Back from the frame maker who supplies pilots filming smooth aerobatics. They want a six-inch FPV quadcopter frame kit with a tilting camera head, for their web catalogue: 200 a year. Pilots add their own motors, electronics and battery.

**It must take**
- 152.4 mm propellers, 15 N thrust each; motors with M3 holes on 16 to 19 mm circles.
- Two 36 mm square controller boards, M3 holes at 30.5 x 30.5: one 8 mm tall, one 14 mm.
- A 260 g battery, 90 x 40 mm underneath, on 20 mm straps.
- A GoPro HERO5 to 7: 62 x 45 x 24.6 mm, 33 mm over the lens, 118 g.
- A piloting camera, 28 mm wide, M2 side screws, 12 g.

**Targets**
- Kit mass up to 270 g, without cameras.
- Without propellers but with cameras, it fits a bag pocket of 360 x 290 x 90 mm at any flying tilt.
- Both cameras tilt together, from level to 35° up, at any angle between, set in the field with hand tools. The setting holds at full throttle, about 7 g.
- No propeller in the action camera's picture across 100°.
- Propellers clear everything by 8 mm.
- The action camera goes in and out by hand, and stays in through a 100 g tumble, wet or dry.
- The frame takes a hand's 100 N on the head or any edge.
- After a crash, one broken rotor support can be changed without removing the electronics.

Use is outdoors, often in damp grass.

The kit sells at about 180 dollars, so they want to make it for 90, tooling included. They are a small sheet-cutting and plastics shop. They don't cut carbon fibre, and their filament printers can't run rubbery materials.

## Design

## What the frame has to carry

Flying mass will be about 0.88 kg. Four rotors at 15 N give 60 / (0.88 x 9.81) = 7 g. The battery then weighs 0.26 x 9.81 x 7 = 18 N and the loaded head about 12 N, entered in the program as 11. Those are the flight loads. The 100 N hand and the tumble are far harder.

Below, x is across, the nose points to -y, and the origin lies midway between the front and rear rotor axes.

## Where the rotors and cameras go

| Choice | Taken | Alternative | Why it loses |
|---|---|---|---|
| Cameras | Side by side | Piloting camera on top | Over 100 mm tall; the bag allows 90 |
| Head | At the nose | Over the middle | Front propellers are in the picture |
| Rotor supports | Four bolted arms | Arms and body in one plate | One broken arm scraps the body |
| Sheet | Phenolic laminate | Aluminium | See below |
| Tilt | Friction hinge | Wedges | Fixed steps, and more pieces to stock |

The head is about 100 mm wide and reaches 54.2 mm to one side. Adding 8 mm of clearance and a 76.2 mm propeller radius puts the front rotors at least 138.4 mm out, so they sit at x ±140. The rear ones only have to clear a 48 mm wide deck, and sit at ±115. With the axes at y ±82, neighbours on one side are 165.9 mm apart and their discs clear by 13.5 mm.

The battery lies behind the electronics, centred at y 64.5. Its 260 g balances the head's roughly 170 g at y -88: 16.8 against 15.0 kg mm.

## A sandwich that lets go of one arm

A 3 mm lower plate and a 5 mm upper one clamp four arms, 10 x 10 mm in section. Phenolic laminate pieces total about 166 g. In aluminium they would weigh about 320 g, more than the whole allowance.

All four arms are the same piece, which means one cutting program and one spare. Two M3 x 20 screws hold each, entering from above into press nuts in the lower plate. With those two out, the arm slides out sideways.

Thrust bends the arm by 15 x 69.5 = 1040 N mm at the outer bolt hole. The section there is 6.8 x 10 mm, so the stress is 1040 / 113 = 9 MPa. Phenolic breaks near 100.

The upper plate is also the battery's deck, and a hand on its tail sets the 5 mm. At 3 mm, 100 N there would give 100 x 62.5 / 34.5 = 180 MPa beside the round hole, and about 35 N would be sensible. At 5 mm it is 180 x (3 / 5)² = 65 MPa, for about 25 g more.

The motor pad is pocketed from below to a 3 mm floor. An M3 x 8 screw then passes 3 mm of arm and 1.6 mm of soft guard, leaving 3.4 mm in the motor.

## Two boards in a low bay

The arms' thickness gives a 10 mm gap between the bottom plates. The 8 mm speed controller slides in there from the side. The flight controller sits on the upper plate, under a 2 mm top plate.

The 32 mm standoffs stand on the lower plate and pass through the upper one. That leaves 17 mm above the deck and keeps the top plate low. A 16 x 8 mm slot passes the harness.

## A hinge that holds by friction

At 40° the loaded head's centre is about 29 mm behind the hinge: 12 N x 0.029 m = 0.35 N m to hold.

One M3 bolt squeezes two soft lugs onto a nylon barrel with about 250 N. Eight ribs on each barrel end sink 0.3 mm into the lugs, at a mean radius of 3.8 mm. With a grip of 0.6, the two faces hold 2 x 250 x 0.6 x 0.0038 = 1.1 N m. If the lugs relax by half, 0.57 N m remains. Washers 9 mm across keep the pressure on the lugs near 4.6 MPa.

The barrel belongs to a stiff neck clamped between the plates' noses. At 40° the fork's roof lands on that neck. Pushed further, the head bends back and lies on the top plate, at an estimated 25 N. The neck then carries at most 25 x 65.6 = 1640 N mm on a section of 16 x 8.6 mm, or 8 MPa.

## Gripping a camera with soft walls

A rigid cage would leave all the holding to a strap or a door. A soft one can be made slightly too small. Pads on the roof, floor and outer wall stand 0.8 mm into the camera's space. Two lips, 2.1 mm higher than the pads, close behind it, and thumbs spread them to let it in or out. The head is tipped forward for this, so that the camera comes out clear of the frame.

Wet, the lips hold less than a tumble pulls. So a releasable cable tie, 4.8 mm wide, runs round cage and camera in the 8 mm between lens and shutter key. A thumb opens its catch on the roof. It lies across the lips' ends, 7 mm behind the camera: if the lips let go, the camera stops there, still 19 mm deep in the cage. The tie hides 2 mm of the front display and a narrow strip of the rear screen.

The piloting camera sits in a pod beside the cage, with 28.4 mm between the walls.

## Making 200 a year

Rubbery material can't be printed here, so head and guards are moulded. The cost target keeps each mould to one cavity and two halves, without slides. That asks for 0.5° of draft and lips that strip off the core. The head's cross holes are drilled afterwards in a jig.

| Piece | Count | Material | Process |
|---|---|---|---|
| Lower, upper and top plate | 1 each | phenolic laminate | routed |
| Arm | 4 | phenolic laminate | routed, underside up |
| Standoff | 4 | aluminium 6061-T6 | turned, black anodised |
| Arm guard | 4 | TPU, 95 Shore A | moulded |
| Camera head | 1 | TPU, 95 Shore A | moulded, then drilled |
| Hinge base | 1 | PA12 | nylon powder printed |

The screws, press nuts, washers and lock nut are bought in stainless steel for the damp, all M3. A threaded insert goes into the hinge base. The camera's tie is bought too, in black nylon.

## Leads

Motor leads are taped along the arms and enter the sandwich's open sides. The piloting camera's lead is gripped by a keyhole in the pod's floor, crosses close to the hinge so that tilting hardly pulls it, and is tied to the neck.

## Putting it together

1. Press ten nuts into the lower plate; screw on the standoffs.
2. Fit the hinge base with its insert and its screw from below.
3. Lower the upper plate over the standoffs; start the two nose screws.
4. Slide in and bolt each arm in turn.
5. Screw on the top plate; push the guards along the arms onto the pads.
6. Screw in the piloting camera while the cage is empty, press the action camera into the head, close the tie round both and cut its tail to 20 mm, push the fork onto the barrel, and fit washers, bolt and lock nut.

## Check against the brief

| Target | Verdict |
|---|---|
| 270 g | To be weighed: adding up the pieces gives about 264 g, which is too close for estimated masses, and the thicker top plate below adds about 4 g, which leaves only 2 g for the wider arms and the smaller round hole |
| 360 x 290 x 90 mm | Met: 320 x 257 x 81 mm, each at its worst tilt |
| Tilt to 35° | Met: 0 to 40°, without steps, with a 2 mm key and a 5.5 mm spanner |
| Holds at 7 g | To be tested, also wet: 0.57 N m with relaxed lugs against 0.35. Below a grip of 0.37 they slip, and the barrel must grow |
| 100° clear picture | Met: the discs begin about 61° off straight ahead at full tilt, so about 120° is clear |
| 8 mm clearance | Not shown sideways: 9.6 mm at the head, the tightest place, and about 8.8 mm once the camera has pushed the cage's outer wall out by 0.8 mm. The soft head's lean at 7 g is still to be worked out; if it takes more than the rest, the front rotors must move out. The height above the arms depends on the pilot's motors. The blades pass over the arms' outer screws, whose heads stand 5 + 3 = 8 mm above the arm, so they must run at least 16 mm above it |
| Motors, boards, battery, cameras | Met: motor slots for 16 to 19 mm circles; board holes at 30.5 mm, with 10 mm of height for 8 and 17 for 14; 122 x 48 mm of free deck and 23 mm strap slots; camera spaces of 62.2 x 45.2 and 28.4 mm |
| Flight loads | Met: 9 MPa in the arm; 18 x 24 / 111 = 4 MPa in the battery deck, just ahead of the round hole's middle |
| Camera in and out by hand | To be tested |
| 100 g tumble | To be tested, wet and dry. The camera pulls 0.118 x 981 = 116 N. The lips hold an estimated 150 N dry, but only 70 N wet, so the tie has to hold the 116 N alone. Ties of its width are rated at about 220 N, which is 220 / 116 = 1.9 times the pull |
| 100 N on the head | Missed where the head lies on the top plate: its front strip is only 4.5 mm wide, and 100 N in the middle gives at least 100 x 30.5 / 8 / 3 = 127 MPa. To be tested once the plate is 4 mm thick |
| 100 N on any edge | Missed at the top plate: its side strips, 9 x 2 mm, see at least 100 x 49 / 8 / 6 = 102 MPa, so it must become 4 mm thick. To be tested with 100 N at the deck's tail and at an arm's tip. The tail gives 65 MPa beside the round hole, and the hole's edge sees about 1.4 times as much, or 91 MPa, close to where phenolic breaks. The tip gives more: 100 x (69.5 + 18.6) / 113 = 78 MPa at the outer bolt hole. That hole's edge could pass 100 MPa, unless the plates, which grip the arm 5.5 mm further out, take enough of the bending. The arm must be wider there, and the round hole smaller |
| Changing a rotor support | Met: two frame screws and the motor's four, electronics stay in |
| Damp grass | Open: the fasteners are stainless, but the laminate's cut edges soak up water and the speed controller lies over open windows. Both need sealing |
| 90 dollars | Not costed; moulds and routing must be priced before release. One arm for four corners, moulds without slides and a single thread size serve it |

The main trade-off is phenolic: it flies, but a hard crash will break it. Three smaller ones remain. The soft head nods by an estimated 2° at 7 g. Only the two screws locate each arm, so the distances between the arm tips are measured before tightening. The frame also stands on its screw tips, only 0.5 mm below the nuts.

All these changes and tests hold up the release, two above all: the tie on a wet camera, which keeps it from flying off, and the 100 N on the deck's tail and on an arm's tip, which must stay whole in the hand.

design.py (build123d, millimetres) builds the pieces and their assembly, and ends with product, the parts list, where each made piece names the folder of its shop programs. Its other words: bodies: what moves as one, the first standing still; joins: how the copies of a body hold; joints: a tree, each at 0 in the pose drawn; holds_by: the pair that keeps a setting, or hand, or load; lifted: off the floor for this move; stops: copies that meet at the end of a range; order: each copy with the way it comes from, and how far; show: about six seconds of the product at work; prop: only held or worked on; carries: the load of its use; yearly: how many are made in a year; spec: the ratings, loads, sizes and flows of such a product; tools: tool points with their payload.

FILE: design.py
"""Six-inch FPV quadcopter frame with a tilting camera head at the nose. The nose points to -y."""

import math

from build123d import *


CARBON = "phenolic laminate"
SOFT = "TPU"  # 95 Shore A, for the head and the guards; moulded, as the shop's printers take no TPU
NYLON = "PA12"  # a stiff neck for the soft head
DRAFT = 0.5

# Fasteners, all M3
M3, M3_PITCH, M3_CLEAR, THREAD_MOUTH = 3, 0.5, 3.2, 3.2
FRAME_BOLT_L, BUTTON_L, HINGE_BOLT_L = 20, 8, 30
NUT_FLATS, NUT_H, LOCK_NUT_H = 5.5, 2.4, 4
PRESS_NUT_D, PRESS_NUT_H, PRESS_NUT_HOLE, PRESS_NUT_SHANK = 6.3, 1.5, 4.2, 0.9
WASHER_D, WASHER_T = 9, 0.8  # wide, to keep the pressure on the soft lugs at 4.5 MPa
INSERT_D, INSERT_L, INSERT_HOLE_L = 4, 5, 6
EDGE_BREAK, LEAD_IN = 0.3, 0.4

# Thicknesses and levels; the frame stands on the tips of its bolts
LOWER_T, UPPER_T, ARM_T, TOP_T = 3, 5, 10, 2  # the upper plate's tail takes a hand's 100 N
STANDOFF_D, STANDOFF_L = 5, 32
STANDOFF_THREAD_L, STANDOFF_BREAK = 8, 0.1  # the ends bear on 10 mm2
Z_LOWER = FRAME_BOLT_L - LOWER_T - ARM_T - UPPER_T
Z_ARM = Z_LOWER + LOWER_T
Z_UPPER = Z_ARM + ARM_T
Z_DECK = Z_UPPER + UPPER_T
Z_TOP = Z_ARM + STANDOFF_L

# Rotor axes on the craft's left: x, y and the sweep of the arm. 152.4 propellers clear each other by 13 and the head by 9.
FRONT_ROTOR = (140, -82, -22)
REAR_ROTOR = (115, 82, 24)
ROTORS = [FRONT_ROTOR, REAR_ROTOR, *[(-x, y, 180 - sweep) for x, y, sweep in (FRONT_ROTOR, REAR_ROTOR)]]

# Arm: origin on the rotor axis, +x outward
ARM_W, ARM_L, EAR_END, CORNER_R = 10, 95, 64, 0.6
ARM_BOLTS = (69.5, 89.5)
PAD_SIDE_R, PAD_SIDE_X, PAD_SIDE_Y, PAD_TIP_R = 18.5, 1, -4.3, 8
PAD_FLANK, PAD_NECK_R = 33, 12
MOTOR_PCD, SHAFT_HOLE = (16, 19), 8  # M3 motor face of 2207 to 2506 outrunners
PAD_POCKET, PAD_POCKET_R, PAD_FLOOR = 20, 3.3, 3  # room for the motor screws' heads

# Arm guard
GUARD_WALL, GUARD_SKIN, GUARD_LIP = 2.2, 1.6, 1.6
GUARD_GRIP, GUARD_UNDERCUT = 0.1, 1.4  # the wall is stretched onto the pad, and its lip reaches under it
GUARD_END_X, GUARD_SKIN_X, GUARD_EDGE = -3.5, 0.7, 0.8
LOBE_W, LOBE_REACH, LOBE_ROOT_R = 9.4, 9, 1.4
TIP_WINDOW_D, TIP_WINDOW_X = 8.4, 16.6

# Bottom plates
BODY_W, NOSE_W = 48, 18
NOSE_R, WAIST_FRONT_R, WAIST_REAR_R = 35, 40, 18
NOSE_TIP_R = 2
LOWER_NOSE_Y, UPPER_NOSE_Y = -104.5, -74
LOWER_TAIL_Y, LOWER_TAIL_R = 46, 30
DECK_END_Y, DECK_CORNER_R, DECK_ROOT_R = 127, 4, 6

# Deck pattern, measured from the round hole and mirrored about it
DECK_HOLE_Y, DECK_HOLE_D, DECK_RING_D = 64.5, 25, 35
WINDOW_W, WINDOW_END, WINDOW_R = 30.6, 57.5, 1.3
STRUT_W, STRUT_ANGLE, STRUT_FORK = 4.2, 20, 18.5
STRAP_SLOT_L, STRAP_SLOT_W, STRAP_SLOT_PITCH = 23, 3.6, (39.2, 71)  # for a 20 mm battery strap

# Electronics bay and top plate. The speed controller slides in from the side between the bottom plates, and the flight controller sits above it on the deck.
BAY_Y = -25
STACK_PITCH = 30.5  # 30.5 x 30.5 controller stack
VENT_W, VENT_R, VENTS = 22, 4, ((BAY_Y, 36), (20, 28))  # y and length of the lower plate's windows
HARNESS_W, HARNESS_L, HARNESS_Y = 16, 8, -18  # slot for the plugs of their harness and of the video lead
STANDOFF_PITCH, STANDOFF_CLEAR = (30.5, 49), 5.5
TOP_W, TOP_L, TOP_R = 41, 60, 4
TOP_WINDOW_W, TOP_WINDOW_L, TOP_WINDOW_R, TOP_WINDOW_Y = 23, 38, 2, -6.5

# Hinge: the head's and the base's origin lies on its axis. The lock nut squeezes the soft lugs onto the ribbed ends of the barrel with 250 N.
HINGE_Y, HINGE_Z = -112.5, Z_ARM + ARM_T / 2
TILT = 32
TILT_MIN, TILT_MAX = -184, 40  # flown from 0 up; below that the head folds forward until it meets the nose
BARREL_W, BARREL_R, HINGE_BORE, SWING_GAP = 16.6, 5.5, 3.4, 0.4
FORK_FIT, RIB_BITE = 0.2, 0.3  # on each side: the barrel's ends clear the lugs, and its ribs sink into them
RIBS, RIB_R, RIB_L = 8, 0.7, 2
FORK_W = BARREL_W + 2 * FORK_FIT
LUG_T, LUG_R, LUG_FRONT, LUG_BACK, LUG_FLARE_R, LUG_MOUTH = 3.6, 6, -8.5, 12, 3, 6
LUG_X = FORK_W / 2 + LUG_T
BRIDGE_RIB, BRIDGE_R = 3.6, 1
BASE_W, BASE_L, BASE_SCREW_Y, BASE_BOLTS_Y, BASE_HOLE, SCOOP_R = 16, 60, 13, (45, 55), 3.5, 15
TIE_SLOT_L, TIE_SLOT_H, TIE_SLOT_Y = 4, 2, 34  # for a 2.5 cable tie round the video lead

# Action camera, GoPro HERO5 to 7: origin in the middle of its front face
CAMERA_W, CAMERA_H, CAMERA_D, CAMERA_R, CAMERA_EDGE = 62, 45, 24.6, 6, 1.5
COVER_W, COVER_H, COVER_D, COVER_RIM, COVER_EDGE = 32, 30, 8.4, 1.7, 0.9
LENS_X, LENS_Z = (CAMERA_W - COVER_W) / 2, (CAMERA_H - COVER_H) / 2
GLASS_T, GLASS_SEAT, BEZEL_D = 1, 2, 5.6
LENS_BARREL_D, LENS_D, LENS_BULGE = 21.5, 12, 1.4
LENS_RINGS = ((LENS_BARREL_D, 17, 6.8), (17, LENS_D, 6.2))  # outside, inside and height
DISPLAY_W, DISPLAY_H, DISPLAY_R, DISPLAY_T, DISPLAY_X, DISPLAY_Z = 17.5, 17.5, 0.5, 0.6, -14, 4.7
DISPLAY_BORDER, SEAM = 1.2, 0.3
SCREEN_W, SCREEN_H, SCREEN_R = 54, 38, 3
KEY_SIZE, KEY_R, KEY_GROOVE, SHUTTER_X = 11, 3, 0.6, -16  # shutter and mode keys

# Cage: the pocket is a slip fit at its floor, and opens by the draft
CAMERA_FIT = 0.1
CAGE_X, CAGE_Z, CAGE_FRONT, CAGE_BACK = -20.4, 40.3, -11, 18
CAGE_WALL, CAGE_FACE_T, CAGE_R, CAGE_EDGE, CAGE_BACK_EDGE = 2.5, 2.4, 5.5, 1.8, 1
CAMERA_Y = CAGE_FRONT + CAGE_FACE_T
CAMERA_BACK = CAMERA_Y + CAMERA_D
POCKET_FLARE = (CAGE_BACK - CAMERA_Y) * math.tan(math.radians(DRAFT))
MOUTH_FIT = CAMERA_FIT + POCKET_FLARE
POCKET_W, POCKET_H = CAMERA_W + 2 * MOUTH_FIT, CAMERA_H + 2 * MOUTH_FIT
CAGE_W, CAGE_H = POCKET_W + 2 * CAGE_WALL, POCKET_H + 2 * CAGE_WALL
CAGE_BOTTOM = CAGE_Z - CAGE_H / 2
SIGHT_W, SIGHT_H, SIGHT_R, SIGHT_X, SIGHT_EDGE = 22.6, 21, 2, -15.6, 0.6
KEY_DISH_D, KEY_STUD_D, KEY_DISH_DEPTH, KEY_DISH_SLOPE = 14, 4, 1.8, 1.2  # the keys are pressed through thin places of the wall

# The camera stretches the cage: a pad on each wall grips it, and the lips of roof and floor close behind it. Two thumbs spread the lips to let it in or out.
# The pads press with 3 to 7 N, and the lips hold 140 N or more when dry, which is 120 g on the camera.
GRIP_W, GRIP_L, GRIP_RAMP, GRIP = 24, 2.5, 2.6, 0.8
LIP_H, LIP_PRESS, LIP_LAND, LIP_RAMP = 2.9, 0.3, 0.5, 25
ROOF_LIP_X, FLOOR_LIP_X = -17, -26  # over the top plate's front edge, and clear of the fork
LIP_END = CAMERA_BACK - LIP_PRESS + LIP_LAND + (LIP_H + LEAD_IN) / math.tan(math.radians(LIP_RAMP))

# Camera strap: a releasable cable tie round cage and lips, midway between the lens cover and the shutter key. It holds the camera when the lips are wet.
STRAP_W, STRAP_T, STRAP_R, STRAP_L = 4.8, 1.3, 0.8, 250
STRAP_X = (LENS_X - COVER_W / 2 + SHUTTER_X + KEY_DISH_D / 2) / 2
STRAP_CATCH = (7.6, 9, 5)  # width, length and height

# Pod for a full-size piloting camera, 28 wide with M2 side screws
POD_X, POD_ROOM, POD_WALL, POD_R, POD_Y, POD_EDGE = 29.8, 28.4, 2.4, 25, 12.5, 1
POD_INNER_WALL = 3.2
POD_SLOT_W, POD_SLOT_ANGLES = 18.5, (-22, 36)
M2_CLEAR, M2_HEAD_D, M2_HEAD_H = 2.6, 4.4, 2.2
CLIP_D, CLIP_MOUTH, CLIP_X, CLIP_Y = 2.6, 1.8, 19, 14.5  # keyhole that grips the video lead

ON_FLOOR = (Align.CENTER, Align.CENTER, Align.MIN)
HANGING = (Align.CENTER, Align.CENTER, Align.MAX)


def polar(radius, angle):
    return Vector(radius, 0).rotate(Axis.Z, angle)


def on_arm(rotor, back, across=0):
    """The point that lies so far back from a rotor axis along its arm, and so far to the arm's left."""
    x, y, sweep = rotor
    return Vector(x, y) + Vector(-back, across).rotate(Axis.Z, sweep)


def ear_root(rotor, across, x=None, y=None):
    """Where an ear's edge, drawn on inward, crosses that x or y."""
    start, way = on_arm(rotor, 0, across), polar(1, rotor[2])
    return start + way * ((x - start.X) / way.X if y is None else (y - start.Y) / way.Y)


def leaned(y, z, angle):
    """A point of the head's side view, with the head tilted up by that angle."""
    return Vector(y, z).rotate(Axis.Z, -angle)


def front_plane(y, x=0, z=0):
    """Seen from the nose: sketches use x and z, and are extruded forward."""
    return Plane(origin=(x, y, z), x_dir=(1, 0, 0), z_dir=(0, -1, 0))


def grid(pitch_x, pitch_y, y):
    return [Vector(sx * pitch_x / 2, y + sy * pitch_y / 2) for sy in (-1, 1) for sx in (-1, 1)]


FRAME_BOLTS = [*[on_arm(rotor, back) for rotor in ROTORS for back in ARM_BOLTS], *[Vector(0, HINGE_Y + y) for y in BASE_BOLTS_Y]]
STANDOFFS = grid(*STANDOFF_PITCH, BAY_Y)
STACK_HOLES = grid(STACK_PITCH, STACK_PITCH, BAY_Y)
BASE_SCREW = Vector(0, HINGE_Y + BASE_SCREW_Y)
KEYS = [Plane((SHUTTER_X, CAMERA_D / 2, CAMERA_H / 2), z_dir=(0, 0, 1)), Plane((-CAMERA_W / 2, CAMERA_D / 2, 0), z_dir=(-1, 0, 0))]


# ---------------------------------------------------------------- sketches


def pad_sketch(grow=0):
    """The egg-shaped motor pad with its two flanks, grown all round."""
    side, side_r, reach = Vector(PAD_SIDE_X, PAD_SIDE_Y), PAD_SIDE_R + grow, PAD_SIDE_R - PAD_TIP_R
    blend = math.degrees(math.asin(-PAD_SIDE_Y / reach))
    tip = side + polar(reach, blend)
    shoulder = side + polar(side_r, 90 + PAD_FLANK)
    root = shoulder - polar(shoulder.Y / math.sin(math.radians(PAD_FLANK)), PAD_FLANK)
    with BuildSketch(mode=Mode.PRIVATE) as pad:
        with BuildLine():
            CenterArc(side, side_r, blend, 90 + PAD_FLANK - blend)
            Line(shoulder, root)
            mirror(about=Plane.XZ)
            CenterArc(tip, PAD_TIP_R + grow, -blend, 2 * blend)
        make_face()
    return pad.sketch


def motor_face_sketch():
    """The shaft hole and four slots for the motor's screws."""
    small, large = MOTOR_PCD
    with BuildSketch(mode=Mode.PRIVATE) as face:
        Circle(SHAFT_HOLE / 2)
        with PolarLocations((small + large) / 4, 4, start_angle=45):
            SlotCenterToCenter((large - small) / 2, M3_CLEAR)
    return face.sketch


def bottom_plate_sketch(tail):
    """Nose, waist and four ears, which both bottom plates share. tail: the corners behind the rear ear, each with its radius."""
    half = ARM_W / 2
    corners = [
        (Vector(NOSE_W / 2, LOWER_NOSE_Y), NOSE_TIP_R),
        (ear_root(FRONT_ROTOR, -half, x=NOSE_W / 2), NOSE_R),
        (on_arm(FRONT_ROTOR, EAR_END, -half), CORNER_R),
        (on_arm(FRONT_ROTOR, EAR_END, half), CORNER_R),
        (ear_root(FRONT_ROTOR, half, x=BODY_W / 2), WAIST_FRONT_R),
        (ear_root(REAR_ROTOR, -half, x=BODY_W / 2), WAIST_REAR_R),
        (on_arm(REAR_ROTOR, EAR_END, -half), CORNER_R),
        (on_arm(REAR_ROTOR, EAR_END, half), CORNER_R),
        *tail,
    ]
    corners += [(Vector(-point.X, point.Y), radius) for point, radius in reversed(corners)]
    with BuildSketch(mode=Mode.PRIVATE) as plate:
        Polygon(*[point for point, _ in corners], align=None)
        for point, radius in corners:
            fillet(plate.vertices().sort_by_distance(point)[0], radius)
    return plate.sketch


def deck_pattern_sketch():
    """Round hole, six triangular windows and four strap slots."""
    strut_l = 2 * WINDOW_END
    with BuildSketch(mode=Mode.PRIVATE) as pattern:
        Rectangle(WINDOW_W, WINDOW_END, align=(Align.CENTER, Align.MIN))
        Circle(DECK_RING_D / 2, mode=Mode.SUBTRACT)
        with Locations((0, STRUT_FORK)):
            for lean in (-STRUT_ANGLE, STRUT_ANGLE):
                Rectangle(STRUT_W, strut_l, rotation=lean, mode=Mode.SUBTRACT)
        fillet(pattern.vertices(), WINDOW_R)
        mirror(about=Plane.XZ)
        Circle(DECK_HOLE_D / 2)
        with GridLocations(*STRAP_SLOT_PITCH, 2, 2):
            SlotOverall(STRAP_SLOT_L, STRAP_SLOT_W, rotation=90)
    return pattern.sketch


def pod_sketch(radius, back):
    """Side view of the pod: a half circle toward the nose, run straight back."""
    with BuildSketch(mode=Mode.PRIVATE) as pod:
        with BuildLine():
            nose = CenterArc((POD_Y, CAGE_Z), radius, 90, 180)
            Polyline(nose @ 1, (back, CAGE_Z - radius), (back, CAGE_Z + radius), nose @ 0)
        make_face()
    return pod.sketch


def lug_sketch():
    """Side view of the hinge lugs: two tangents from the eye up into the cage."""

    def touch(point, way):
        return polar(LUG_R, math.degrees(math.atan2(point.Y, point.X) + way * math.acos(LUG_R / point.length)))

    front, back, rise = Vector(LUG_FRONT, CAGE_BOTTOM), Vector(LUG_BACK, CAGE_BOTTOM), Vector(0, CAGE_R)
    with BuildSketch(mode=Mode.PRIVATE) as lug:
        with BuildLine():
            Polyline(touch(back, -1), back, back + rise, front + rise, front, touch(front, 1))
            ThreePointArc(touch(front, 1), (0, -LUG_R), touch(back, -1))
        make_face()
    return lug.sketch


def grip_sketch(face, grip, lip=False):
    """Section of a pad in the cage, along y and out from the camera's middle. face: where the camera's side lies; grip: how far the pad presses into it."""
    start, catch, wall = CAMERA_BACK - GRIP_L, CAMERA_BACK - LIP_PRESS, face + MOUTH_FIT + LEAD_IN
    points = [(start - GRIP_RAMP, wall), (start, face - grip), (catch, face - grip)]
    if lip:
        outside, rim = face + MOUTH_FIT + CAGE_WALL - CAGE_BACK_EDGE / 2, CAGE_BACK - CAGE_BACK_EDGE
        points += [(catch, face - LIP_H), (catch + LIP_LAND, face - LIP_H), (LIP_END, face + LEAD_IN), (LIP_END, outside - LEAD_IN), (rim, outside)]
    else:
        points += [(CAGE_BACK, wall)]
    with BuildSketch(mode=Mode.PRIVATE) as section:
        Polygon(*points, align=None)
    return section.sketch


# ---------------------------------------------------------------- carbon


def make_arm():
    with BuildPart() as arm:
        with BuildSketch() as outline:
            add(pad_sketch())
            Rectangle(ARM_L, ARM_W, align=(Align.MAX, Align.CENTER))
            fillet(outline.vertices().group_by(Axis.X)[1], PAD_NECK_R)
            fillet(outline.vertices().group_by(Axis.X)[0], CORNER_R)
        extrude(amount=ARM_T)
        with BuildSketch():
            RectangleRounded(PAD_POCKET, PAD_POCKET, PAD_POCKET_R)
        extrude(amount=ARM_T - PAD_FLOOR, mode=Mode.SUBTRACT)
        with BuildSketch():
            add(motor_face_sketch())
            with Locations(*[(-back, 0) for back in ARM_BOLTS]):
                Circle(M3_CLEAR / 2)
        extrude(amount=ARM_T, mode=Mode.SUBTRACT)
        underside, *_, top = arm.faces().sort_by(Axis.Z)
        chamfer(underside.edges() + top.outer_wire().edges(), EDGE_BREAK)
    return arm.part


def make_lower_plate():
    """Each hole is chamfered only where its screw goes in, so that standoffs and press nuts have their whole seat."""
    with BuildPart() as plate:
        with BuildSketch():
            add(bottom_plate_sketch([(ear_root(REAR_ROTOR, ARM_W / 2, y=LOWER_TAIL_Y), LOWER_TAIL_R)]))
            for y, length in VENTS:
                with Locations((0, y)):
                    RectangleRounded(VENT_W, length, VENT_R, mode=Mode.SUBTRACT)
        extrude(amount=LOWER_T)
        chamfer(plate.edges().filter_by(Plane.XY), EDGE_BREAK)
        with Locations(*[Plane(point, z_dir=(0, 0, -1)) for point in (*STANDOFFS, *STACK_HOLES, BASE_SCREW)]):
            CounterSinkHole(M3_CLEAR / 2, M3_CLEAR / 2 + EDGE_BREAK, counter_sink_angle=90)
        with Locations(Plane.XY.offset(LOWER_T)), Locations(*FRAME_BOLTS):
            CounterSinkHole(PRESS_NUT_HOLE / 2, PRESS_NUT_HOLE / 2 + EDGE_BREAK, counter_sink_angle=90)
    return plate.part


def make_upper_plate():
    deck = [(ear_root(REAR_ROTOR, ARM_W / 2, x=BODY_W / 2), DECK_ROOT_R), (Vector(BODY_W / 2, DECK_END_Y), DECK_CORNER_R)]
    with BuildPart() as plate:
        with BuildSketch() as outline:
            add(bottom_plate_sketch(deck))
            with Locations((0, UPPER_NOSE_Y)):
                Rectangle(BODY_W, BODY_W, align=(Align.CENTER, Align.MAX), mode=Mode.SUBTRACT)
            fillet(outline.vertices().group_by(Axis.Y)[0], NOSE_TIP_R)
            with Locations((0, DECK_HOLE_Y)):
                add(deck_pattern_sketch(), mode=Mode.SUBTRACT)
            with Locations((0, HARNESS_Y)):
                SlotOverall(HARNESS_W, HARNESS_L, mode=Mode.SUBTRACT)
            with Locations(*FRAME_BOLTS, *STACK_HOLES):
                Circle(M3_CLEAR / 2, mode=Mode.SUBTRACT)
            with Locations(*STANDOFFS):
                Circle(STANDOFF_CLEAR / 2, mode=Mode.SUBTRACT)
        extrude(amount=UPPER_T)
        chamfer(plate.edges().filter_by(Plane.XY), EDGE_BREAK)
    return plate.part


def make_top_plate():
    with BuildPart() as plate:
        with BuildSketch():
            RectangleRounded(TOP_W, TOP_L, TOP_R)
            with Locations((0, TOP_WINDOW_Y)):
                RectangleRounded(TOP_WINDOW_W, TOP_WINDOW_L, TOP_WINDOW_R, mode=Mode.SUBTRACT)
        extrude(amount=TOP_T)
        chamfer(plate.edges().filter_by(Plane.XY), EDGE_BREAK)
        with Locations(Plane.XY.offset(TOP_T)), GridLocations(*STANDOFF_PITCH, 2, 2):
            CounterSinkHole(M3_CLEAR / 2, M3_CLEAR / 2 + EDGE_BREAK, counter_sink_angle=90)
    return plate.part


def make_standoff():
    """Drilled through at the tap's core size, and tapped from both ends."""
    with BuildPart() as standoff:
        Cylinder(STANDOFF_D / 2, STANDOFF_L, align=ON_FLOOR)
        chamfer(standoff.edges().filter_by(GeomType.CIRCLE), STANDOFF_BREAK)
        Hole((M3 - M3_PITCH) / 2)
        with Locations(Plane.YX, Plane.XY.offset(STANDOFF_L)):
            CounterSinkHole(M3 / 2, THREAD_MOUTH / 2, depth=STANDOFF_THREAD_L, counter_sink_angle=90)
    return standoff.part


# ---------------------------------------------------------------- plastic


def make_arm_guard():
    """Pushed on along the arm: its sloping lip runs under the pad, and the ends of its wall close behind the pad's widest point."""
    with BuildPart() as guard:
        with BuildSketch(Plane.XY.offset(-GUARD_LIP)):
            add(pad_sketch(GUARD_WALL))
        extrude(amount=GUARD_LIP + ARM_T + GUARD_SKIN, taper=DRAFT)
        fillet(guard.edges().filter_by(Plane.XY), GUARD_EDGE)
        split(bisect_by=Plane.YZ.offset(GUARD_END_X))

        # room for the pad; the lip below it lies on the pad's chamfer, and the skin is cut back to the rotor axis
        with BuildPart(mode=Mode.SUBTRACT) as room:
            floor = EDGE_BREAK - GUARD_GRIP - GUARD_UNDERCUT
            with BuildSketch(Plane.XY.offset(floor)):
                add(pad_sketch(-GUARD_GRIP))
            extrude(amount=ARM_T - floor)
            chamfer(room.edges().group_by(Axis.Z)[0], GUARD_UNDERCUT)
            extrude(room.faces().sort_by(Axis.Z)[0], amount=GUARD_LIP)
        with BuildSketch(Plane.XY.offset(ARM_T)):
            add(pad_sketch(-GUARD_GRIP))
            split(bisect_by=Plane.YZ.offset(GUARD_SKIN_X), keep=Keep.BOTTOM)
        extrude(amount=GUARD_SKIN, mode=Mode.SUBTRACT)

        # two lobes under the motor's inner screws
        with BuildSketch(Plane.XY.offset(ARM_T)):
            with PolarLocations(LOBE_REACH / 2, 2, start_angle=135, angular_range=180):
                SlotCenterToCenter(LOBE_REACH, LOBE_W)
        extrude(amount=GUARD_SKIN)
        crooks = guard.edges().filter_by(Axis.Z).sort_by_distance((0, 0, ARM_T))[:3]
        fillet(crooks, LOBE_ROOT_R)

        with BuildSketch(Plane.XY.offset(ARM_T)):
            with Locations((TIP_WINDOW_X, 0)):
                Circle(TIP_WINDOW_D / 2)
            add(pad_sketch(-GUARD_GRIP), mode=Mode.INTERSECT)
            add(motor_face_sketch())
        extrude(amount=GUARD_SKIN, mode=Mode.SUBTRACT)
    return guard.part


def make_hinge_base():
    """Lies between the noses of the bottom plates and carries the barrel of the hinge."""
    half = ARM_T / 2
    heel = leaned(CAMERA_BACK - CAMERA_EDGE, CAGE_Z - CAMERA_H / 2 + CAMERA_EDGE, TILT_MAX)
    with BuildPart() as base:
        # neck, with a shallow scoop for the camera's rear edge at full tilt and a slot for the cable tie
        with BuildSketch(Plane.YZ):
            Rectangle(BASE_L, ARM_T, align=(Align.MIN, Align.CENTER))
            with Locations(heel + Vector(0, SCOOP_R - CAMERA_EDGE - SWING_GAP)):
                Circle(SCOOP_R, mode=Mode.SUBTRACT)
            with Locations((TIE_SLOT_Y, 0)):
                SlotOverall(TIE_SLOT_L, TIE_SLOT_H, mode=Mode.SUBTRACT)
        extrude(amount=BASE_W / 2, both=True)
        for face in base.faces().filter_by(Axis.X):
            chamfer(face.edges(), LEAD_IN)

        # barrel, with round ribs on both ends
        with BuildPart() as barrel:
            Cylinder(BARREL_R, BARREL_W, rotation=(0, 90, 0))
            chamfer(barrel.edges().filter_by(GeomType.CIRCLE), LEAD_IN)
        rib_x = FORK_W / 2 + RIB_BITE - RIB_R
        with Locations(Plane.YZ.offset(rib_x), Plane.ZY.offset(rib_x)), PolarLocations(BARREL_R - RIB_R - RIB_L / 2, RIBS):
            Cylinder(RIB_R, RIB_L, rotation=(0, 90, 0))
        with Locations(Plane.YZ.offset(BARREL_W / 2), Plane.ZY.offset(BARREL_W / 2)):
            CounterSinkHole(HINGE_BORE / 2, HINGE_BORE / 2 + LEAD_IN, depth=BARREL_W / 2, counter_sink_angle=90)

        with Locations(*[(0, y, half) for y in BASE_BOLTS_Y]):
            CounterSinkHole(BASE_HOLE / 2, BASE_HOLE / 2 + LEAD_IN, counter_sink_angle=90)
        with Locations(Plane((0, BASE_SCREW_Y, -half), z_dir=(0, 0, -1))):
            CounterSinkHole(INSERT_D / 2, INSERT_D / 2 + EDGE_BREAK, depth=INSERT_HOLE_L, counter_sink_angle=90)
    return base.part


def head_moulding():
    """Cage, pod and hinge lugs in one soft piece, drawn upright. In a crash it bends back onto the top plate."""
    face, back = front_plane(CAGE_FRONT, CAGE_X, CAGE_Z), front_plane(CAGE_BACK, CAGE_X, CAGE_Z)
    depth, pod_start = CAGE_BACK - CAGE_FRONT, POD_X - POD_ROOM / 2
    with BuildPart() as head:
        # cage
        with BuildSketch(back):
            RectangleRounded(CAGE_W, CAGE_H, CAGE_R)
        extrude(amount=depth, taper=DRAFT)
        fillet(head.faces().sort_by(Axis.Y)[0].edges(), CAGE_EDGE)
        fillet(head.faces().sort_by(Axis.Y)[-1].edges(), CAGE_BACK_EDGE)

        # pod, open at the back, with a slot for the lens
        with BuildPart() as pod:
            with BuildSketch(Plane.YZ.offset(pod_start - POD_INNER_WALL)):
                add(pod_sketch(POD_R, CAGE_BACK))
            extrude(amount=POD_INNER_WALL + POD_ROOM + POD_WALL)
            pivot = front_plane(POD_Y)
            draft(pod.faces().filter_by(Axis.X).sort_by(Axis.X)[-1], pivot, DRAFT)
            fillet(pod.edges(), POD_EDGE)
            with BuildPart(mode=Mode.SUBTRACT) as room:
                with BuildSketch(Plane.YZ.offset(pod_start)):
                    add(pod_sketch(POD_R - POD_WALL, CAGE_BACK + POD_WALL))
                extrude(amount=POD_ROOM)
                draft(room.faces().filter_by(Axis.X), pivot, DRAFT)
            low, high = POD_SLOT_ANGLES
            rays = [Plane((POD_X, POD_Y, CAGE_Z), x_dir=(1, 0, 0), z_dir=Vector(0, -1, 0).rotate(Axis.X, -angle)) for angle in (low, high)]
            with BuildSketch(*rays):
                Circle(POD_SLOT_W / 2)
            extrude(amount=POD_R + POD_WALL, mode=Mode.SUBTRACT)
            with BuildSketch(Plane.YZ.offset(POD_X)):
                with Locations((POD_Y, CAGE_Z)):
                    Polygon((0, 0), polar(2 * POD_R, 180 - high), polar(2 * POD_R, 180 - low), align=None)
            extrude(amount=POD_SLOT_W / 2, both=True, mode=Mode.SUBTRACT)

        # lugs, flared into the cage's underside
        with BuildPart() as lugs:
            with BuildSketch(Plane.YZ):
                add(lug_sketch())
            extrude(amount=LUG_X + LUG_FLARE_R, both=True)
            with BuildSketch(Plane.XZ) as front:
                Rectangle(2 * LUG_X, CAGE_H)
                with Locations((0, CAGE_BOTTOM + POCKET_FLARE)):
                    Rectangle(CAGE_W / 2, CAGE_R, align=(Align.MAX, Align.MIN))
                fillet(front.vertices().sort_by_distance((-LUG_X, CAGE_BOTTOM))[0], LUG_FLARE_R)
            extrude(amount=depth, both=True, mode=Mode.INTERSECT)

        # pocket and windows
        with BuildSketch(back):
            RectangleRounded(POCKET_W, POCKET_H, CAMERA_R + MOUTH_FIT)
        extrude(amount=depth - CAGE_FACE_T, taper=DRAFT, mode=Mode.SUBTRACT)
        chamfer(head.edges(Select.LAST).group_by(Axis.Y)[-1], LEAD_IN)
        with BuildSketch(face):
            with Locations((SIGHT_X, DISPLAY_Z)):
                RectangleRounded(SIGHT_W, SIGHT_H, SIGHT_R)
        extrude(amount=-CAGE_FACE_T, mode=Mode.SUBTRACT)
        fillet(head.edges(Select.LAST).group_by(Axis.Y)[0], SIGHT_EDGE)
        with BuildSketch(face):
            with Locations((LENS_X, LENS_Z)):
                RectangleRounded(COVER_W + 2 * CAMERA_FIT, COVER_H + 2 * CAMERA_FIT, CAMERA_R + CAMERA_FIT)
        extrude(amount=-CAGE_FACE_T, mode=Mode.SUBTRACT)

        # a dish with a stud over each key
        with Locations((CAGE_X, CAMERA_Y, CAGE_Z)), Locations(*KEYS):
            Cone(KEY_DISH_D / 2, KEY_DISH_D / 2 - KEY_DISH_SLOPE, KEY_DISH_DEPTH, align=ON_FLOOR, mode=Mode.SUBTRACT)
            Cone(KEY_STUD_D / 2, KEY_STUD_D / 2 + KEY_DISH_SLOPE, KEY_DISH_DEPTH, align=ON_FLOOR)

        # pads and lips; the pad on the stiff wall beside the pod is the seat that the opposite one presses the camera against
        for way, x in ((1, ROOF_LIP_X), (-1, FLOOR_LIP_X)):
            with BuildSketch(Plane((x, 0, CAGE_Z), x_dir=(0, 1, 0), z_dir=(way, 0, 0))):
                add(grip_sketch(CAMERA_H / 2, GRIP, lip=True))
            extrude(amount=GRIP_W / 2, both=True)
        for way, grip in ((1, GRIP), (-1, 0)):
            with BuildSketch(Plane((CAGE_X, 0, CAGE_Z), x_dir=(0, 1, 0), z_dir=(0, 0, way))):
                add(grip_sketch(CAMERA_W / 2, grip))
            extrude(amount=GRIP_W / 2, both=True)

        # fork: at full tilt its sloping roof lands on the base's neck, and the cage's rear edge passes either side
        with BuildSketch(Plane.YZ):
            with Locations((0, LUG_MOUTH)):
                Rectangle(depth, depth, align=(Align.CENTER, Align.MAX))
            with Locations(leaned(0, ARM_T / 2, -TILT_MAX)):
                Rectangle(depth, depth, rotation=TILT_MAX, align=(Align.MIN, Align.MAX))
            with Locations((LUG_BACK, 0)):
                Rectangle(depth, CAGE_Z / 2, align=Align.MIN)
        extrude(amount=FORK_W / 2, both=True, mode=Mode.SUBTRACT)
        with BuildSketch(Plane.XZ):
            with Locations((0, -LUG_R)):
                Trapezoid(FORK_W + 4 * LEAD_IN, 4 * LEAD_IN, 60, align=(Align.CENTER, Align.MIN))
        extrude(amount=LUG_R, both=True, mode=Mode.SUBTRACT)

        # the bridge over the fork is cored out either side of a rib
        with BuildSketch(front_plane(LUG_FRONT + BRIDGE_RIB, z=CAGE_BOTTOM)):
            with GridLocations((FORK_W + BRIDGE_RIB) / 2, 0, 2, 1):
                RectangleRounded((FORK_W - BRIDGE_RIB) / 2 - 2 * LEAD_IN, CAGE_BOTTOM - LUG_MOUTH - CAGE_WALL, BRIDGE_R, align=(Align.CENTER, Align.MAX))
        extrude(amount=-depth, mode=Mode.SUBTRACT)

        # the piloting camera's inner screw is driven inside the empty cage, and its head sinks into a groove
        with BuildSketch(Plane.YZ.offset(CAGE_X)):
            SlotCenterPoint((CAGE_BACK, CAGE_Z), (POD_Y, CAGE_Z), M2_HEAD_D)
        extrude(amount=CAMERA_W / 2 + M2_HEAD_H, mode=Mode.SUBTRACT)

        # the video lead leaves by a keyhole in the pod's floor, close to the hinge, and runs to the tie on the neck
        with BuildSketch(Plane.XY.offset(CAGE_Z)):
            with Locations((CLIP_X, CLIP_Y)):
                Circle(CLIP_D / 2)
                Rectangle(CLIP_MOUTH, depth, align=(Align.CENTER, Align.MIN))
        extrude(amount=-CAGE_H / 2, mode=Mode.SUBTRACT)
    return head.part


def make_camera_head():
    """The moulding with its cross holes: the bore of the hinge, and the pivot of the piloting camera."""
    with BuildPart() as head:
        add(head_moulding())
        with Locations(Plane.YZ):
            Hole(HINGE_BORE / 2)
        with Locations(Plane((CAGE_X, POD_Y, CAGE_Z), z_dir=(-1, 0, 0))):
            Cylinder(M2_CLEAR / 2, CAGE_W + POD_ROOM, align=HANGING, mode=Mode.SUBTRACT)
    return head.part


# ---------------------------------------------------------------- bought


def make_camera_body():
    with BuildPart() as camera:
        with BuildSketch(Plane.XZ):
            RectangleRounded(CAMERA_W, CAMERA_H, CAMERA_R)
        extrude(amount=-CAMERA_D)
        fillet(camera.faces().filter_by(Axis.Y).edges(), CAMERA_EDGE)
        with BuildSketch(front_plane(0, DISPLAY_X, DISPLAY_Z)):
            RectangleRounded(DISPLAY_W, DISPLAY_H, DISPLAY_R)
        extrude(amount=-DISPLAY_T, mode=Mode.SUBTRACT)
        with BuildSketch(front_plane(0, DISPLAY_X, DISPLAY_Z)):
            for grow, mode in ((DISPLAY_BORDER + SEAM, Mode.ADD), (DISPLAY_BORDER, Mode.SUBTRACT)):
                RectangleRounded(DISPLAY_W + 2 * grow, DISPLAY_H + 2 * grow, DISPLAY_R + grow, mode=mode)
        extrude(amount=-SEAM, mode=Mode.SUBTRACT)
        with BuildSketch(front_plane(CAMERA_D)):
            RectangleRounded(SCREEN_W, SCREEN_H, SCREEN_R)
        extrude(amount=DISPLAY_T, mode=Mode.SUBTRACT)
        with BuildSketch(*KEYS):
            RectangleRounded(KEY_SIZE + 2 * KEY_GROOVE, KEY_SIZE + 2 * KEY_GROOVE, KEY_R + KEY_GROOVE)
            RectangleRounded(KEY_SIZE, KEY_SIZE, KEY_R, mode=Mode.SUBTRACT)
        extrude(amount=-KEY_GROOVE, mode=Mode.SUBTRACT)

        # lens barrel: stepped rings round the front element
        lens = front_plane(0, LENS_X, LENS_Z)
        for outside, inside, height in LENS_RINGS:
            with BuildSketch(lens):
                Circle(outside / 2)
                Circle(inside / 2, mode=Mode.SUBTRACT)
            extrude(amount=height)
        with BuildSketch(Plane(lens.origin, x_dir=(1, 0, 0), z_dir=(0, 0, -1))):
            with BuildLine():
                Polyline((0, BEZEL_D + LENS_BULGE), (0, 0), (LENS_D / 2, 0), (LENS_D / 2, BEZEL_D))
                TangentArc((0, BEZEL_D + LENS_BULGE), (LENS_D / 2, BEZEL_D), tangent=(1, 0))
            make_face()
        revolve(axis=Axis(lens.origin, lens.z_dir))
    return camera.part


def make_lens_cover():
    with BuildPart() as cover:
        with BuildSketch(Plane.XZ):
            RectangleRounded(COVER_W, COVER_H, CAMERA_R)
        extrude(amount=COVER_D)
        fillet(cover.faces().sort_by(Axis.Y)[0].edges(), COVER_EDGE)
        with BuildSketch(front_plane(-COVER_D)):
            RectangleRounded(COVER_W - 2 * COVER_RIM, COVER_H - 2 * COVER_RIM, CAMERA_R - COVER_RIM)
        extrude(amount=-GLASS_T, mode=Mode.SUBTRACT)
        with BuildSketch(front_plane(-COVER_D)):
            RectangleRounded(COVER_W - 2 * (COVER_RIM + GLASS_SEAT), COVER_H - 2 * (COVER_RIM + GLASS_SEAT), CAMERA_R - COVER_RIM - GLASS_SEAT)
        extrude(amount=BEZEL_D - COVER_D, mode=Mode.SUBTRACT)
        with BuildSketch(Plane.XZ):
            Circle(LENS_BARREL_D / 2)
        extrude(amount=COVER_D, mode=Mode.SUBTRACT)
    return cover.part


def make_pane(width, height, radius, thickness):
    with BuildPart() as pane:
        with BuildSketch(Plane.XZ):
            RectangleRounded(width, height, radius)
        extrude(amount=-thickness)
    return pane.part


def make_lens_glass():
    return make_pane(COVER_W - 2 * COVER_RIM, COVER_H - 2 * COVER_RIM, CAMERA_R - COVER_RIM, GLASS_T)


def make_status_display():
    return make_pane(DISPLAY_W, DISPLAY_H, DISPLAY_R, DISPLAY_T)


def make_touch_screen():
    return make_pane(SCREEN_W, SCREEN_H, SCREEN_R, DISPLAY_T)


def hexagon_socket(top, across_flats, depth):
    with BuildPart(mode=Mode.PRIVATE) as socket:
        with BuildSketch(Plane.XY.offset(top)):
            RegularPolygon(across_flats / 2, 6, major_radius=False)
        extrude(amount=-depth)
    return socket.part


def make_socket_screw(length):
    """ISO 4762, M3."""
    head_d, head_h, key, key_depth = 5.5, 3, 2.5, 1.65
    with BuildPart() as screw:
        Cylinder(head_d / 2, head_h, align=ON_FLOOR)
        Cylinder(M3 / 2, length, align=HANGING)
        rims = screw.edges().filter_by(GeomType.CIRCLE).sort_by(Axis.Z)
        chamfer([rims[0], rims[-1]], EDGE_BREAK)
        add(hexagon_socket(head_h, key, key_depth), mode=Mode.SUBTRACT)
    return screw.part


def make_button_screw(length):
    """ISO 7380, M3."""
    head_d, head_h, rim_h, crown_d, dome_r, key, key_depth = 5.7, 1.65, 0.25, 2.5, 3.2, 2, 1.1
    with BuildPart() as screw:
        with BuildSketch(Plane.XZ):
            with BuildLine():
                Polyline((crown_d / 2, head_h), (0, head_h), (0, -length), (M3 / 2, -length), (M3 / 2, 0), (head_d / 2, 0), (head_d / 2, rim_h))
                RadiusArc((crown_d / 2, head_h), (head_d / 2, rim_h), dome_r)
            make_face()
        revolve(axis=Axis.Z)
        chamfer(screw.edges().filter_by(GeomType.CIRCLE).sort_by(Axis.Z)[0], EDGE_BREAK)
        add(hexagon_socket(head_h, key, key_depth), mode=Mode.SUBTRACT)
    return screw.part


def make_press_nut():
    """M3, with a toothed shank that is pressed into the plate."""
    with BuildPart() as nut:
        Cylinder(PRESS_NUT_D / 2, PRESS_NUT_H, align=ON_FLOOR)
        Cylinder(PRESS_NUT_HOLE / 2, PRESS_NUT_SHANK, align=HANGING)
        Hole(M3 / 2)
    return nut.part


def make_lock_nut():
    """ISO 10511, M3."""
    collar_d, collar_r = 5.2, 0.7
    with BuildPart() as nut:
        with BuildSketch():
            RegularPolygon(NUT_FLATS / 2, 6, major_radius=False)
        extrude(amount=NUT_H)
        Cylinder(collar_d / 2, LOCK_NUT_H, align=ON_FLOOR)
        fillet(nut.edges().sort_by(Axis.Z)[-1], collar_r)
        Hole(M3 / 2)
    return nut.part


def make_washer():
    """ISO 7093, M3."""
    with BuildPart() as washer:
        Cylinder(WASHER_D / 2, WASHER_T, align=ON_FLOOR)
        Hole(M3_CLEAR / 2)
    return washer.part


def make_insert():
    with BuildPart() as insert:
        Cylinder(INSERT_D / 2, INSERT_L, align=HANGING)
        Hole(M3 / 2)
    return insert.part


def make_camera_strap():
    """Releasable cable tie, drawn closed and with its tail cut off. The catch lies on the cage's roof."""
    length = LIP_END - CAGE_FRONT
    with BuildPart() as strap:
        with BuildSketch(Plane.YZ):
            RectangleRounded(length + 2 * STRAP_T, CAGE_H + 2 * STRAP_T, STRAP_R + STRAP_T)
            RectangleRounded(length, CAGE_H, STRAP_R, mode=Mode.SUBTRACT)
        extrude(amount=STRAP_W / 2, both=True)
        with Locations((0, 0, CAGE_H / 2)):
            Box(*STRAP_CATCH, align=ON_FLOOR)
    return strap.part


# ---------------------------------------------------------------- assembly

HEAD = Pos(0, HINGE_Y, HINGE_Z) * Rot(-TILT, 0, 0)
CAMERA = HEAD * Pos(CAGE_X, CAMERA_Y, CAGE_Z)
LENS = CAMERA * Pos(LENS_X, -COVER_D, LENS_Z)
BROW = HEAD * Pos(0, CAGE_FRONT, CAGE_BOTTOM + CAGE_H)
ARMS = [Pos(x, y, Z_ARM) * Rot(0, 0, sweep) for x, y, sweep in ROTORS]
FROM_BELOW = Rot(180, 0, 0)
BOLT_SEAT, NUT_SEAT = [HEAD * Rot(0, turn, 0) * Pos(0, 0, LUG_X) for turn in (-90, 90)]

if __name__ == "__main__":
    arm, guard, standoff = make_arm(), make_arm_guard(), make_standoff()
    frame_bolt, button_screw, nut, washer = make_socket_screw(FRAME_BOLT_L), make_button_screw(BUTTON_L), make_press_nut(), make_washer()
    assembly = Compound(children=[
        Pos(0, 0, Z_LOWER) * make_lower_plate(),  # Lower plate-1
        Pos(0, 0, Z_UPPER) * make_upper_plate(),  # Upper plate-1
        Pos(0, BAY_Y, Z_TOP) * make_top_plate(),  # Top plate-1
        *[place * arm for place in ARMS],  # Arm
        *[place * guard for place in ARMS],  # Arm guard
        *[Pos(p.X, p.Y, Z_ARM) * standoff for p in STANDOFFS],  # Standoff
        *[Pos(p.X, p.Y, Z_DECK) * frame_bolt for p in FRAME_BOLTS],  # Frame bolt
        *[Pos(p.X, p.Y, Z_LOWER) * FROM_BELOW * nut for p in FRAME_BOLTS],  # Frame nut
        *[Pos(p.X, p.Y, Z_LOWER) * FROM_BELOW * button_screw for p in (*STANDOFFS, BASE_SCREW)],  # Button screw
        *[Pos(p.X, p.Y, Z_TOP + TOP_T) * button_screw for p in STANDOFFS],  # Button screw
        Pos(0, HINGE_Y, HINGE_Z) * make_hinge_base(),  # Hinge base-1
        Pos(BASE_SCREW.X, BASE_SCREW.Y, Z_ARM) * FROM_BELOW * make_insert(),  # Insert-1
        HEAD * make_camera_head(),  # Camera head-1
        *[seat * washer for seat in (BOLT_SEAT, NUT_SEAT)],  # Washer
        BOLT_SEAT * Pos(0, 0, WASHER_T) * make_button_screw(HINGE_BOLT_L),  # Hinge bolt-1
        NUT_SEAT * Pos(0, 0, WASHER_T) * make_lock_nut(),  # Lock nut-1
        HEAD * Pos(CAGE_X + STRAP_X, (CAGE_FRONT + LIP_END) / 2, CAGE_Z) * make_camera_strap(),  # Camera strap-1
        CAMERA * make_camera_body(),  # Action camera-1
        CAMERA * Pos(LENS_X, 0, LENS_Z) * make_lens_cover(),  # Lens cover-1
        LENS * make_lens_glass(),  # Lens glass-1
        CAMERA * Pos(DISPLAY_X, 0, DISPLAY_Z) * make_status_display(),  # Status display-1
        CAMERA * Pos(0, CAMERA_D - DISPLAY_T, 0) * make_touch_screen(),  # Touch screen-1
    ])


def copies(name, first, last):
    return [f"{name}-{k}" for k in range(first, last + 1)]


UP, DOWN = [0, 0, 1], [0, 0, -1]
HEAD_UP = list(Vector(0, 0, 1).rotate(Axis.X, -TILT))
HEAD_BACK = list(Vector(0, 1, 0).rotate(Axis.X, -TILT))
CAMERA_UNIT = "action camera GoPro HERO6, 62 x 45 x 33, with its own battery"
CAMERA_PARTS = ["Action camera-1", "Lens cover-1", "Lens glass-1", "Status display-1", "Touch screen-1"]
KIT_GRAMS, CAMERA_GRAMS, PILOT_CAMERA_GRAMS = 264, 118, 12
THRUST = 15  # newtons from one six-inch rotor at full throttle
HEAD_LOAD, BATTERY_LOAD = 11, 18  # newtons from the loaded head and a battery of 260 g at full thrust, 7 g
HAND = 100  # newtons with which the head is pushed against its stop
CARBON_LOOK, BLACK_LOOK = "#434346 plastic", "#1b1b1e plastic"

SHOW_TILTS = ((-75, 2), (0, 1.5), (20, 1), (TILT_MAX, 1), (TILT, 0.5))

# The kit has no electrics and no drives: motors, boards, leads and battery are the builder's. The tilt is set by hand.
product = {
    "name": "Six-inch FPV quadcopter frame with tilting camera head",
    "yearly": 200,
    "pieces": {
        "Lower plate": {"folder": "lower_plate", "material": CARBON, "finish": CARBON_LOOK},
        "Upper plate": {"folder": "upper_plate", "material": CARBON, "finish": CARBON_LOOK},
        "Top plate": {"folder": "top_plate", "material": CARBON, "finish": CARBON_LOOK},
        "Arm": {"folder": "arm", "material": CARBON, "finish": CARBON_LOOK},
        "Standoff": {"folder": "standoff", "material": "aluminium 6061-T6", "finish": "black anodised"},
        "Arm guard": {"folder": "arm_guard", "material": SOFT, "finish": BLACK_LOOK},
        "Hinge base": {"folder": "hinge_base", "material": NYLON, "finish": BLACK_LOOK},
        "Camera head": {"folder": "camera_head", "material": SOFT, "finish": BLACK_LOOK},
        "Frame bolt": {"bought": f"ISO4762 M3x{FRAME_BOLT_L}", "finish": "stainless steel"},  # set with medium threadlocker
        "Frame nut": {"bought": "CLINCH M3", "finish": "stainless steel"},  # the broaching kind, for laminate
        "Button screw": {"bought": f"ISO7380 M3x{BUTTON_L}", "finish": "stainless steel"},  # set with medium threadlocker
        "Hinge bolt": {"bought": f"ISO7380 M3x{HINGE_BOLT_L}", "finish": "stainless steel"},
        "Lock nut": {"bought": "ISO10511 M3", "finish": "stainless steel"},
        "Washer": {"bought": "large washer ISO7093 M3, 9 x 0.8", "material": "stainless steel 304", "finish": "blackened stainless steel", "grams": 0.35},
        "Insert": {"bought": f"INSERT M3x{INSERT_L}"},
        "Camera strap": {"bought": f"releasable cable tie {STRAP_W} x {STRAP_L}, rated at 220 N", "material": "PA66", "finish": BLACK_LOOK, "grams": 2},
        "Action camera": {"bought": CAMERA_UNIT, "prop": True, "material": "PC", "finish": "#2c2c2e plastic", "grams": 105},
        "Lens cover": {"bought": CAMERA_UNIT, "prop": True, "material": "PC", "finish": "#55565a plastic", "grams": 6},
        "Lens glass": {"bought": CAMERA_UNIT, "prop": True, "material": "glass", "finish": "clear", "grams": 2},
        "Status display": {"bought": CAMERA_UNIT, "prop": True, "material": "glass", "finish": "#e4e4de plastic", "grams": 1},
        "Touch screen": {"bought": CAMERA_UNIT, "prop": True, "material": "glass", "finish": "black plastic", "grams": 4},
    },
    "bodies": {"frame": ["Lower plate-1"], "head": ["Camera head-1", "Hinge bolt-1", "Washer-1", "Washer-2", "Lock nut-1", "Camera strap-1", *CAMERA_PARTS]},
    "joins": [
        *[[f"Arm guard-{k}", f"Arm-{k}", "snap"] for k in range(1, 5)],
        *[[nut, "Lower plate-1", "press"] for nut in copies("Frame nut", 1, 10)],
        ["Insert-1", "Hinge base-1", "press"],  # knurled, and melted in with a hot tip
        ["Action camera-1", "Camera head-1", "snap"],
        ["Camera strap-1", "Camera head-1", "snap"],  # pulled tight by hand, and opened by the catch's thumb tab
    ],
    "joints": [{
        "name": "head tilt", "type": "hinge", "on": "frame", "moves": "head", "at": [0, HINGE_Y, HINGE_Z], "axis": [-1, 0, 0],
        "range": [TILT_MIN - TILT, TILT_MAX - TILT], "holds_by": ["Camera head-1", "Hinge base-1"],
        "lifted": True,  # the frame is picked up to fold the head right under
    }],
    "stops": [
        {"joint": "head tilt", "at": TILT_MAX - TILT, "between": ["Camera head-1", "Hinge base-1"]},
        {"joint": "head tilt", "at": TILT_MIN - TILT, "between": ["Camera head-1", "Lower plate-1"]},
    ],
    "tools": [{"on": "Camera head-1", "at": list(LENS.position), "payload_kg": (CAMERA_GRAMS + PILOT_CAMERA_GRAMS) / 1000}],
    "order": [
        {"put": ["Lower plate-1"]},
        {"put": copies("Frame nut", 1, 10), "from": DOWN, "travel": 10},
        {"put": copies("Standoff", 1, 4), "from": UP, "travel": 20},
        {"put": copies("Button screw", 1, 4), "from": DOWN, "travel": 15},
        {"group": "base", "steps": [{"put": ["Hinge base-1"]}, {"put": ["Insert-1"], "from": DOWN, "travel": 10}]},
        {"put": ["@base"], "from": UP, "travel": 40},
        {"put": ["Button screw-5"], "from": DOWN, "travel": 15},
        {"put": ["Upper plate-1"], "from": UP, "travel": 30},
        {"put": copies("Frame bolt", 9, 10), "from": UP, "travel": 40},
        *[step for k, (_, _, sweep) in enumerate(ROTORS, 1) for step in (  # each arm slides in between its ears and is bolted before the next
            {"put": [f"Arm-{k}"], "from": list(polar(1, sweep)), "travel": 40},
            {"put": copies("Frame bolt", 2 * k - 1, 2 * k), "from": UP, "travel": 40},
        )],
        {"put": ["Top plate-1"], "from": UP, "travel": 15},
        {"put": copies("Button screw", 6, 9), "from": UP, "travel": 15},
        *[{"put": [f"Arm guard-{k}"], "from": list(polar(1, sweep)), "travel": 35} for k, (_, _, sweep) in enumerate(ROTORS, 1)],
        {"group": "head", "steps": [{"put": ["Camera head-1"]}, {"put": CAMERA_PARTS, "from": HEAD_BACK, "travel": 45}, {"put": ["Camera strap-1"], "from": [-1, 0, 0], "travel": 40}]},
        {"put": ["@head"], "from": HEAD_UP, "travel": 50},
        {"put": ["Washer-1"], "from": [-1, 0, 0], "travel": 10},
        {"put": ["Hinge bolt-1"], "from": [-1, 0, 0], "travel": 35},
        {"put": ["Washer-2"], "from": [1, 0, 0], "travel": 10},
        {"put": ["Lock nut-1"], "from": [1, 0, 0], "travel": 10},
    ],
    "show": [{"move": {"head tilt": tilt - TILT}, "seconds": seconds} for tilt, seconds in SHOW_TILTS],
    "carries": [{"on": ["Upper plate-1"], "newtons": 2.6}],  # a six-cell battery of 260 g
    "spec": {
        "grams": KIT_GRAMS,  # frame with head, without the action camera
        "mates": [["Arm-1", f"PCD {MOTOR_PCD[0]}"], ["Upper plate-1", f"holes {STACK_PITCH}"], ["Lower plate-1", f"holes {STACK_PITCH}"]],
        "loads": [
            *[{"on": f"Arm-{k}", "newtons": THRUST, "way": UP, "at": [x, y, Z_UPPER]} for k, (x, y, _) in enumerate(ROTORS, 1)],
            {"on": "Camera head-1", "newtons": HEAD_LOAD, "way": DOWN, "at": list(LENS.position)},
            {"on": "Camera head-1", "newtons": HAND, "way": HEAD_BACK, "at": list(BROW.position)},
            {"on": "Upper plate-1", "newtons": BATTERY_LOAD, "way": DOWN, "at": [0, DECK_HOLE_Y + DECK_RING_D / 2, Z_DECK]},
        ],
    },
}
